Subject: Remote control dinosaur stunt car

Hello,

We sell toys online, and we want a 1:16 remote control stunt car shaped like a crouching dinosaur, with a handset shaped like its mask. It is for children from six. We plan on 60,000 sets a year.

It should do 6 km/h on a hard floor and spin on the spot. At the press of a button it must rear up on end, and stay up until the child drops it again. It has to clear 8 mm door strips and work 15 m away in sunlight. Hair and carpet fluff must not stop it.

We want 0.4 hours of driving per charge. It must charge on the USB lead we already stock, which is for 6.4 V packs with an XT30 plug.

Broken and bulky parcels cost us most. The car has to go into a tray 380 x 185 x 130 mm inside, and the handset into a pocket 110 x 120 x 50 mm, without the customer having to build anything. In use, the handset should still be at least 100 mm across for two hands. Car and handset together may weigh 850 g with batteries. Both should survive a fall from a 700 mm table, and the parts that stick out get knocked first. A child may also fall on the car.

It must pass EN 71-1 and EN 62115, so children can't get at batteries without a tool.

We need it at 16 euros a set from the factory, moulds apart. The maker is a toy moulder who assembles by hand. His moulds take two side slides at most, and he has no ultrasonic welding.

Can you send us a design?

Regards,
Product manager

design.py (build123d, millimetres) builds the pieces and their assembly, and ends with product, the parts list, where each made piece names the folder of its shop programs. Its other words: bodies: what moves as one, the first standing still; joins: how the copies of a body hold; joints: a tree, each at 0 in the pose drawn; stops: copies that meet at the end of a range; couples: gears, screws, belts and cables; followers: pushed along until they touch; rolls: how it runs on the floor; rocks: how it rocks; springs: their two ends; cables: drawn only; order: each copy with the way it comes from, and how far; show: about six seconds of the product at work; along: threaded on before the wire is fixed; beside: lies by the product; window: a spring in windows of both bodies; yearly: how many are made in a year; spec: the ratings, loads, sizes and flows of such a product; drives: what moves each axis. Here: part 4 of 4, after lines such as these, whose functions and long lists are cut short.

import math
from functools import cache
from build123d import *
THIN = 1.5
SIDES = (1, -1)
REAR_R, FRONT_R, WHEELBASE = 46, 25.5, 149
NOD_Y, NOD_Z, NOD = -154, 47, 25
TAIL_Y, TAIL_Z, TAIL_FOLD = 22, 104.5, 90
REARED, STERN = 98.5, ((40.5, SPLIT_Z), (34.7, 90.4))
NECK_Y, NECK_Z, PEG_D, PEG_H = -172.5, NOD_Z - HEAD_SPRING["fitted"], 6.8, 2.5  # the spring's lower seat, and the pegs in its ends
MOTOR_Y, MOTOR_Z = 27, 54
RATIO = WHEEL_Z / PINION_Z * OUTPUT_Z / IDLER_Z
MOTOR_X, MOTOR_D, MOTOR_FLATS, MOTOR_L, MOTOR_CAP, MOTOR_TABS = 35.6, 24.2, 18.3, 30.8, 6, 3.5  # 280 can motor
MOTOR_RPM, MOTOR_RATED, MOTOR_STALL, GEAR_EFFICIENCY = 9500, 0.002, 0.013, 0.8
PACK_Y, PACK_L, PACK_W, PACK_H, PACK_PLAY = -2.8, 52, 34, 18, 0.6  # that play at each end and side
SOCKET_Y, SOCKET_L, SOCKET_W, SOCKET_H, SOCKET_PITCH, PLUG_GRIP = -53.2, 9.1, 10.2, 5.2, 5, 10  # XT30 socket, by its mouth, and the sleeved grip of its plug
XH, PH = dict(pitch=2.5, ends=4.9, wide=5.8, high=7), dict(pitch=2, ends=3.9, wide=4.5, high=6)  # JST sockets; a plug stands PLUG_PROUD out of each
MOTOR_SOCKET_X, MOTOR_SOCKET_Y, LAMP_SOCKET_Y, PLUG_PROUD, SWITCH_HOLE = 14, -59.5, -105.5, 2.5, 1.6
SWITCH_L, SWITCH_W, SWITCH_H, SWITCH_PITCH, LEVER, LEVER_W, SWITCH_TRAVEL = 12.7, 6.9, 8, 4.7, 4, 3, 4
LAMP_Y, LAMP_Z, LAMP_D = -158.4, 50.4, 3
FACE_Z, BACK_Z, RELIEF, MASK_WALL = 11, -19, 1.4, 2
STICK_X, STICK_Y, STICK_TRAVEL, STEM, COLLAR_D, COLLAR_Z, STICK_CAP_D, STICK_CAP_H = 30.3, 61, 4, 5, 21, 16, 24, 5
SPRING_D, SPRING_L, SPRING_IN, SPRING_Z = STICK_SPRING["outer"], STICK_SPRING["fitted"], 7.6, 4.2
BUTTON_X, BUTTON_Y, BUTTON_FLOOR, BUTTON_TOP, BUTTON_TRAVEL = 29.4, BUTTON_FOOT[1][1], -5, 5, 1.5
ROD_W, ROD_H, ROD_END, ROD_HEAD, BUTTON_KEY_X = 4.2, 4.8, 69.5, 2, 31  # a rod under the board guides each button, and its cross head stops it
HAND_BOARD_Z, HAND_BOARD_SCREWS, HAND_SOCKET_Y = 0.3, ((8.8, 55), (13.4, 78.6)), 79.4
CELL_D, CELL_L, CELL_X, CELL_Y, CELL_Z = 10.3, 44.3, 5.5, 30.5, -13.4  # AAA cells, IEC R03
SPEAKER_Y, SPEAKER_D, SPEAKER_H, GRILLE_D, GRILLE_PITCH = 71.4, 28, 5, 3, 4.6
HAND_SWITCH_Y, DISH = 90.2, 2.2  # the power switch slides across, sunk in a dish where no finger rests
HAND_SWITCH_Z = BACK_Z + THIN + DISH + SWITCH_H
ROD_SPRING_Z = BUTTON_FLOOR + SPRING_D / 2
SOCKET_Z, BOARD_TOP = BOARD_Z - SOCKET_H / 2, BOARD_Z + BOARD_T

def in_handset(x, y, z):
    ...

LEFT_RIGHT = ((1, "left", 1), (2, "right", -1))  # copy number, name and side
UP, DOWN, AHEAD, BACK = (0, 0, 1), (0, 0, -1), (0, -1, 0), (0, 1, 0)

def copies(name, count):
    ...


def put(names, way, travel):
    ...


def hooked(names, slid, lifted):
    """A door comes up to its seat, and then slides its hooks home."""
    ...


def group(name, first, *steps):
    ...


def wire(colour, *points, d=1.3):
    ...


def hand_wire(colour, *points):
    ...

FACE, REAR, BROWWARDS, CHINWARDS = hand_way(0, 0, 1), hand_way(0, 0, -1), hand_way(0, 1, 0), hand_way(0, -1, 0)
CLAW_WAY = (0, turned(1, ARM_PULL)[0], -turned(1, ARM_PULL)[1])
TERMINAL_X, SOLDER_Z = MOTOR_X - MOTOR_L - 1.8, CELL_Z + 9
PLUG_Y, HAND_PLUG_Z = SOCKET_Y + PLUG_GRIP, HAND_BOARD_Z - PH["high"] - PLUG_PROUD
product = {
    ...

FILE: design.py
    "drives": [{"joint": f"{name} wheel", "by": [f"Motor-{n}", f"Motor shaft-{n}"], "rated": round(MOTOR_RATED * RATIO * GEAR_EFFICIENCY, 3),
                "peak": round(MOTOR_STALL * RATIO * GEAR_EFFICIENCY, 2), "speed": round(MOTOR_RPM * 6 / RATIO)} for n, name, s in LEFT_RIGHT],
    "rolls": {"along": AHEAD, "wheels": [[f"{name} {wheel}", f"{piece}-{n}"] for n, name, s in LEFT_RIGHT for wheel, piece in (("wheel", "Tyre"), ("front wheel", "Front wheel"))]},
    "rocks": {"axis": (1, 0, 0), "centre": (0, 0, REAR_R), "range": [-REARED, 0]},
    "springs": [
        {"copy": "Head spring-1", "from": ["car", (0, NECK_Y, NECK_Z)], "to": ["head", (0, NECK_Y, NOD_Z)]},
        *(spring for n, name, s in LEFT_RIGHT for spring in (
            {"copy": f"Stick spring-{3 - n}", "window": True, "from": ["car", in_handset(-s * (STICK_X - SPRING_IN), STICK_Y + SPRING_L / 2, SPRING_Z)],
             "to": [f"{name} stick", in_handset(-s * (STICK_X - SPRING_IN), STICK_Y - SPRING_L / 2, SPRING_Z)]},
            {"copy": f"Button spring-{3 - n}", "from": ["car", in_handset(-s * BUTTON_X, ROD_END - SPRING_L, ROD_SPRING_Z)],
             "to": [f"{name} button", in_handset(-s * BUTTON_X, ROD_END, ROD_SPRING_Z)]})),
    ],
    # Car, 6.4 V, 5.4 A at most: pack (7 A) -> 70 mm of 0.5 mm2 lead -> XT30 -> resettable fuse (holds 2.6 A) -> two transistors that the slide switch turns on (8 A)
    #   -> two H-bridges (5 A), each over its own shunt -> a resettable fuse for each motor (holds 0.9 A, trips by 1.8 A; a held motor takes 2.3 A) -> XH plug -> 0.25 mm2 pair.
    #   Each high side has a small driver of its own, so the turning motor can't hold it on. The controller leaves a pause between the two directions.
    #   The controller reads the shunts: it chops each bridge at 2.7 A, as when the reverse pulse turns to full drive, and shuts it after a second of stall.
    # Car, 3.3 V, 40 mA: low-dropout regulator (from 3.6 V) -> controller and radio; one output lights the lamp in the neck, through a PH plug.
    #   The switch is the only hard cut; signal loss or a low pack stops the bridges. The pack is lifted out on its lead, unplugged, and charged by a bought USB lead
    # Handset, 3 V, 120 mA: two AAA cells in series -> slide switch -> PH plug -> board (controller, radio, six detector switches, two LEDs) -> transistor -> PH plug -> loudspeaker.
    "cables": [
        *(wire(colour, ((s * SOCKET_PITCH / 2, PLUG_Y, SOCKET_Z), BACK), ((10 + 2 * s, -35 - 1.1 * s, 23.6), (1, 0, 0)), ((15 + 2 * s, -41.4, 28), (0, -1, 1)),
               ((9, -47 - s, 33.6), (-1, 0, 0)), ((-4, -47 - s, 33.6), (-1, 0, 0)), ((-10 - s, -40, 30), (0, 1, -0.6)), ((-10 - s, PACK_Y - PACK_L / 2, 27), BACK), d=1.6)
          for colour, s in (("red", 1), ("black", -1))),
        *(wire(colour, ((s * (MOTOR_SOCKET_X + k * XH["pitch"] / 2), MOTOR_SOCKET_Y, BOARD_TOP + XH["high"] + PLUG_PROUD), UP), ((s * (9 + k), -46, 48), BACK),
               ((s * (6 + k), 0, MOTOR_Z + k * MOTOR_D / 3), BACK), ((s * TERMINAL_X, 14, MOTOR_Z + k * MOTOR_D / 3), BACK), ((s * TERMINAL_X, MOTOR_Y - 1.2, MOTOR_Z + k * MOTOR_D / 3), BACK))
          for s in SIDES for colour, k in (("yellow", 1), ("blue", -1))),
        *(wire(colour, ((s * PH["pitch"] / 2, LAMP_SOCKET_Y, BOARD_TOP + PH["high"] + PLUG_PROUD), UP), ((s * 1.25, -122, 48), AHEAD), ((s * 1.25, LAMP_Y + 4, LAMP_Z), AHEAD), d=0.8)
          for colour, s in (("red", 1), ("black", -1))),
        hand_wire("black", ((CELL_X - 1.5, CELL_Y - 24.5, SOLDER_Z), (-1, 0, 0)), ((1.5 - CELL_X, CELL_Y - 24.5, SOLDER_Z), (-1, 0, 0))),
        hand_wire("red", ((CELL_X, CELL_Y + 25, SOLDER_Z), (0, 1, 0)), ((8, 78, -4), (0, 1, 0)), ((SWITCH_PITCH, HAND_SWITCH_Y - 0.6, HAND_SWITCH_Z + 2), (0, 1, 0))),
        # The four leads of the handset's plug lie in loops of 60 mm or more, so that it is plugged while the shells lie open.
        hand_wire("red", ((0, HAND_SWITCH_Y - 0.6, HAND_SWITCH_Z + 2), (0, -1, 0)), ((5, 84, -6.6), (1, 0, 0)), ((22, 72, -8), (0, -1, 0)), ((16, 63, -10), (-1, 0, 0)),
                  ((7.6, 77, -12.2), (-1, 1, 0)), ((1.5 * PH["pitch"], HAND_SOCKET_Y, HAND_PLUG_Z), (0, 0, 1))),
        hand_wire("black", ((-CELL_X, CELL_Y + 25, SOLDER_Z), (0, 1, 0)), ((-14, 60, -6), (-1, 0, 0)), ((-23, 72, -8), (0, 1, 0)), ((-14, 84, -11), (1, 0, 0)),
                  ((-1.5 * PH["pitch"] - 4, HAND_SOCKET_Y + 1.4, -12.2), (1, -0.4, 0)), ((-1.5 * PH["pitch"], HAND_SOCKET_Y, HAND_PLUG_Z), (0, 0, 1))),
        *(hand_wire("white", ((s * 3, SPEAKER_Y - 9, BACK_Z + THIN + 3.6), (0, 0, 1)), ((s * 14, 60.6, -8), (s, 0, 0)), ((s * 20, 70, -11), (0, 1, 0)), ((s * 12, 78, -9.6), (-s, 0, 0)),
                    ((s * 3.6, 75, -10.6), (-s, 0, 0)), ((s * PH["pitch"] / 2, HAND_SOCKET_Y, HAND_PLUG_Z), (0, 0, 1))) for s in SIDES),
    ],
    "order": [
        {"put": ["Chassis-1"]}, put("Door insert-1", DOWN, 10), put("Pack pad-1", DOWN, 30),
        *(step for n, name, s in LEFT_RIGHT for step in (
            group(f"{name} motor", [f"Motor-{n}", f"Motor shaft-{n}"], put(f"Pinion-{n}", (s, 0, 0), 12), put(f"Motor capacitor-{n}", BACK, 15)), put(f"@{name} motor", UP, 45))),
        put("Motor cover-1", UP, 25), put(copies("Cover screw", 2), UP, 20),
        *(step for n, name, s in LEFT_RIGHT for step in (
            *(put(f"{piece}-{n}", (s, 0, 0), 35) for piece in ("Gear pin", "Compound gear", "Output gear")), put(f"{name.title()} gear housing-1", (s, 0, 0), 35),
            put(copies("Housing screw", 6)[3 * n - 3:3 * n], (s, 0, 0), 30),
            group(f"{name} rear wheel", f"Rim-{n}", put(f"Tyre-{n}", (s, 0, 0), 35)), put(f"@{name} rear wheel", (s, 0, 0), 30),
            put(f"Wheel screw-{n}", (s, 0, 0), 25), put(f"Rear disc-{n}", (s, 0, 0), 15))),
        group("receiver", "Receiver board-1", put(["Slide switch-1", "Switch lever-1"], DOWN, 10), put("Pack socket-1", DOWN, 10),
              put([*copies("Motor socket", 2), "Lamp socket-1"], UP, 10)), put("@receiver", UP, 45), put(copies("Board screw", 2), UP, 40),
        put("Lamp-1", UP, 10), put([*copies("Motor plug", 2), "Lamp plug-1"], UP, 30),
        put(["Left exhaust-1", "Right exhaust-1"], UP, 30), put(copies("Exhaust screw", 4), UP, 20),
        group("body", "Body-1", put("Windows-1", DOWN, 55), put(copies("Window screw", 2), DOWN, 55),
              *(step for n, name, s in LEFT_RIGHT for step in (put(f"Side cap-{n}", (s, 0, 0), 12), put(f"{name.title()} fender-1", (s, 0, 0), 20))),
              put(copies("Fender screw", 4), DOWN, 55),
              *(group(f"{name} tail half", f"{name.title()} tail-1", put(f"Tail ring-{n}", (-s, 0, 0), 12)) for n, name, s in LEFT_RIGHT),
              put("Tail pin-1", (1, 0, 0), 30), put("@left tail half", (1, 0, 0), 25), put("Tail tip-1", (-1, 0, 0), 25), put("@right tail half", (-1, 0, 0), 25),
              put(copies("Tail screw", 2), (-1, 0, 0), 25)),
        put("@body", UP, 70), put(copies("Body screw", 4), DOWN, 75),
        group("head", "Skull-1", *(put(f"Eye lens-{n}", (s, 0, 0), 20) for n, name, s in LEFT_RIGHT), put("Brow-1", UP, 30), put("Crest-1", UP, 30), put("Crest screw-1", DOWN, 45),
              group("muzzle", "Jaw-1", put("Teeth-1", UP, 20), put("Snout-1", UP, 30), put("Snout screw-1", DOWN, 30)), put("@muzzle", DOWN, 30),
              put(copies("Jaw screw", 2), DOWN, 45)),
        put("@head", AHEAD, 40), *(put(f"Head screw-{n}", (s, 0, 0), 15) for n, name, s in LEFT_RIGHT),
        group("front beam", "Cross member-1", put("Head spring-1", UP, 10)), put("@front beam", DOWN, 35), put(copies("Beam screw", 2), DOWN, 35),
        *(step for n, name, s in LEFT_RIGHT for step in (
            group(f"{name} arm", f"{name.title()} arm-1", put(f"Claws-{n}", CLAW_WAY, 45), put(f"Claw screw-{n}", CLAW_WAY, 35),
                  put(f"Shoulder-{n}", (-s, 0, 0), 12), put(f"Shoulder screw-{n}", (-s, 0, 0), 15)), put(f"@{name} arm", (s, 0, 0), 50),
            put(f"Front wheel-{n}", (s, 0, 0), 35), put(f"Stub axle-{n}", (s, 0, 0), 50), put(f"Front disc-{n}", (s, 0, 0), 15))),
        {"put": ["Pack plug-1"], "path": [[0, 8, 0], [0, 0, -20]]}, put("Pack-1", DOWN, 30),  # the pack hangs on its lead while it is plugged
        group("pack door", "Pack door-1", put("Door washer-1", UP, 12)), hooked("@pack door", AHEAD, DOWN), put("Door screw-1", DOWN, 15),
        group("handset", "Handset face-1", put(["Right lens-1", "Left lens-1"], REAR, 20), put(copies("Slider", 2), REAR, 25), put(["Right cap-1", "Left cap-1"], FACE, 15),
              put(copies("Stick screw", 2), REAR, 15), put(copies("Stick spring", 2), REAR, 15),
              group("handset board", "Handset board-1", *(put([f"Control switch-{k}", f"Control plunger-{k}"], FACE, 8) for k in range(1, 7)), put("Handset socket-1", REAR, 8)),
              put("@handset board", REAR, 20), put(copies("Handset board screw", 4), REAR, 15), put("Handset plug-1", REAR, 12),
              group("handset back", "Handset back-1", put("Speaker-1", FACE, 25), put(["Slide switch-2", "Switch lever-2"], FACE, 30),
                    put(["Right button-1", "Left button-1"], FACE, 15), put(copies("Button spring", 2), FACE, 15),
                    put([*copies("Plus contact", 2), *copies("Minus contact", 2)], REAR, 20)),
              put("@handset back", REAR, 25), put(copies("Case screw", 4), REAR, 30), put(copies("Cell", 2), REAR, 15),
              group("cell door", "Cell door-1", put(copies("Cell door washer", 2), FACE, 12)), hooked("@cell door", CHINWARDS, REAR), put(copies("Cell door screw", 2), REAR, 15)),
        put("@handset", UP, 20),
    ],
    "show": [
        {"move": {"right button": BUTTON_TRAVEL, "roll": -120}, "seconds": 0.7},
        {"move": {"right button": 0, "roll": 40, "rock": 0.5 - REARED}, "seconds": 1},
        {"move": {"left stick": STICK_TRAVEL, "right stick": STICK_TRAVEL, "roll": 250}, "seconds": 1.1},
        {"light": True, "seconds": 0.3},
        {"move": {"left stick": -STICK_TRAVEL, "right stick": -STICK_TRAVEL, "roll": 150, "rock": 0}, "seconds": 0.8},
        {"move": {"head": 8, "roll": 125}, "seconds": 0.15},
        {"move": {"head": 0, "roll": 90}, "seconds": 0.2},
        {"move": {"left stick": 0, "right stick": 0, "roll": 0}, "seconds": 0.7},
        {"move": {"tail": TAIL_FOLD}, "seconds": 0.7},
        {"move": {"tail": 0}, "seconds": 0.5},
    ],
    "beside": ["Handset face-1", "Handset back-1", "Handset board-1"],
    "spec": {"grams": 760, "volts": 6.4, "run_hours": 0.4},
}
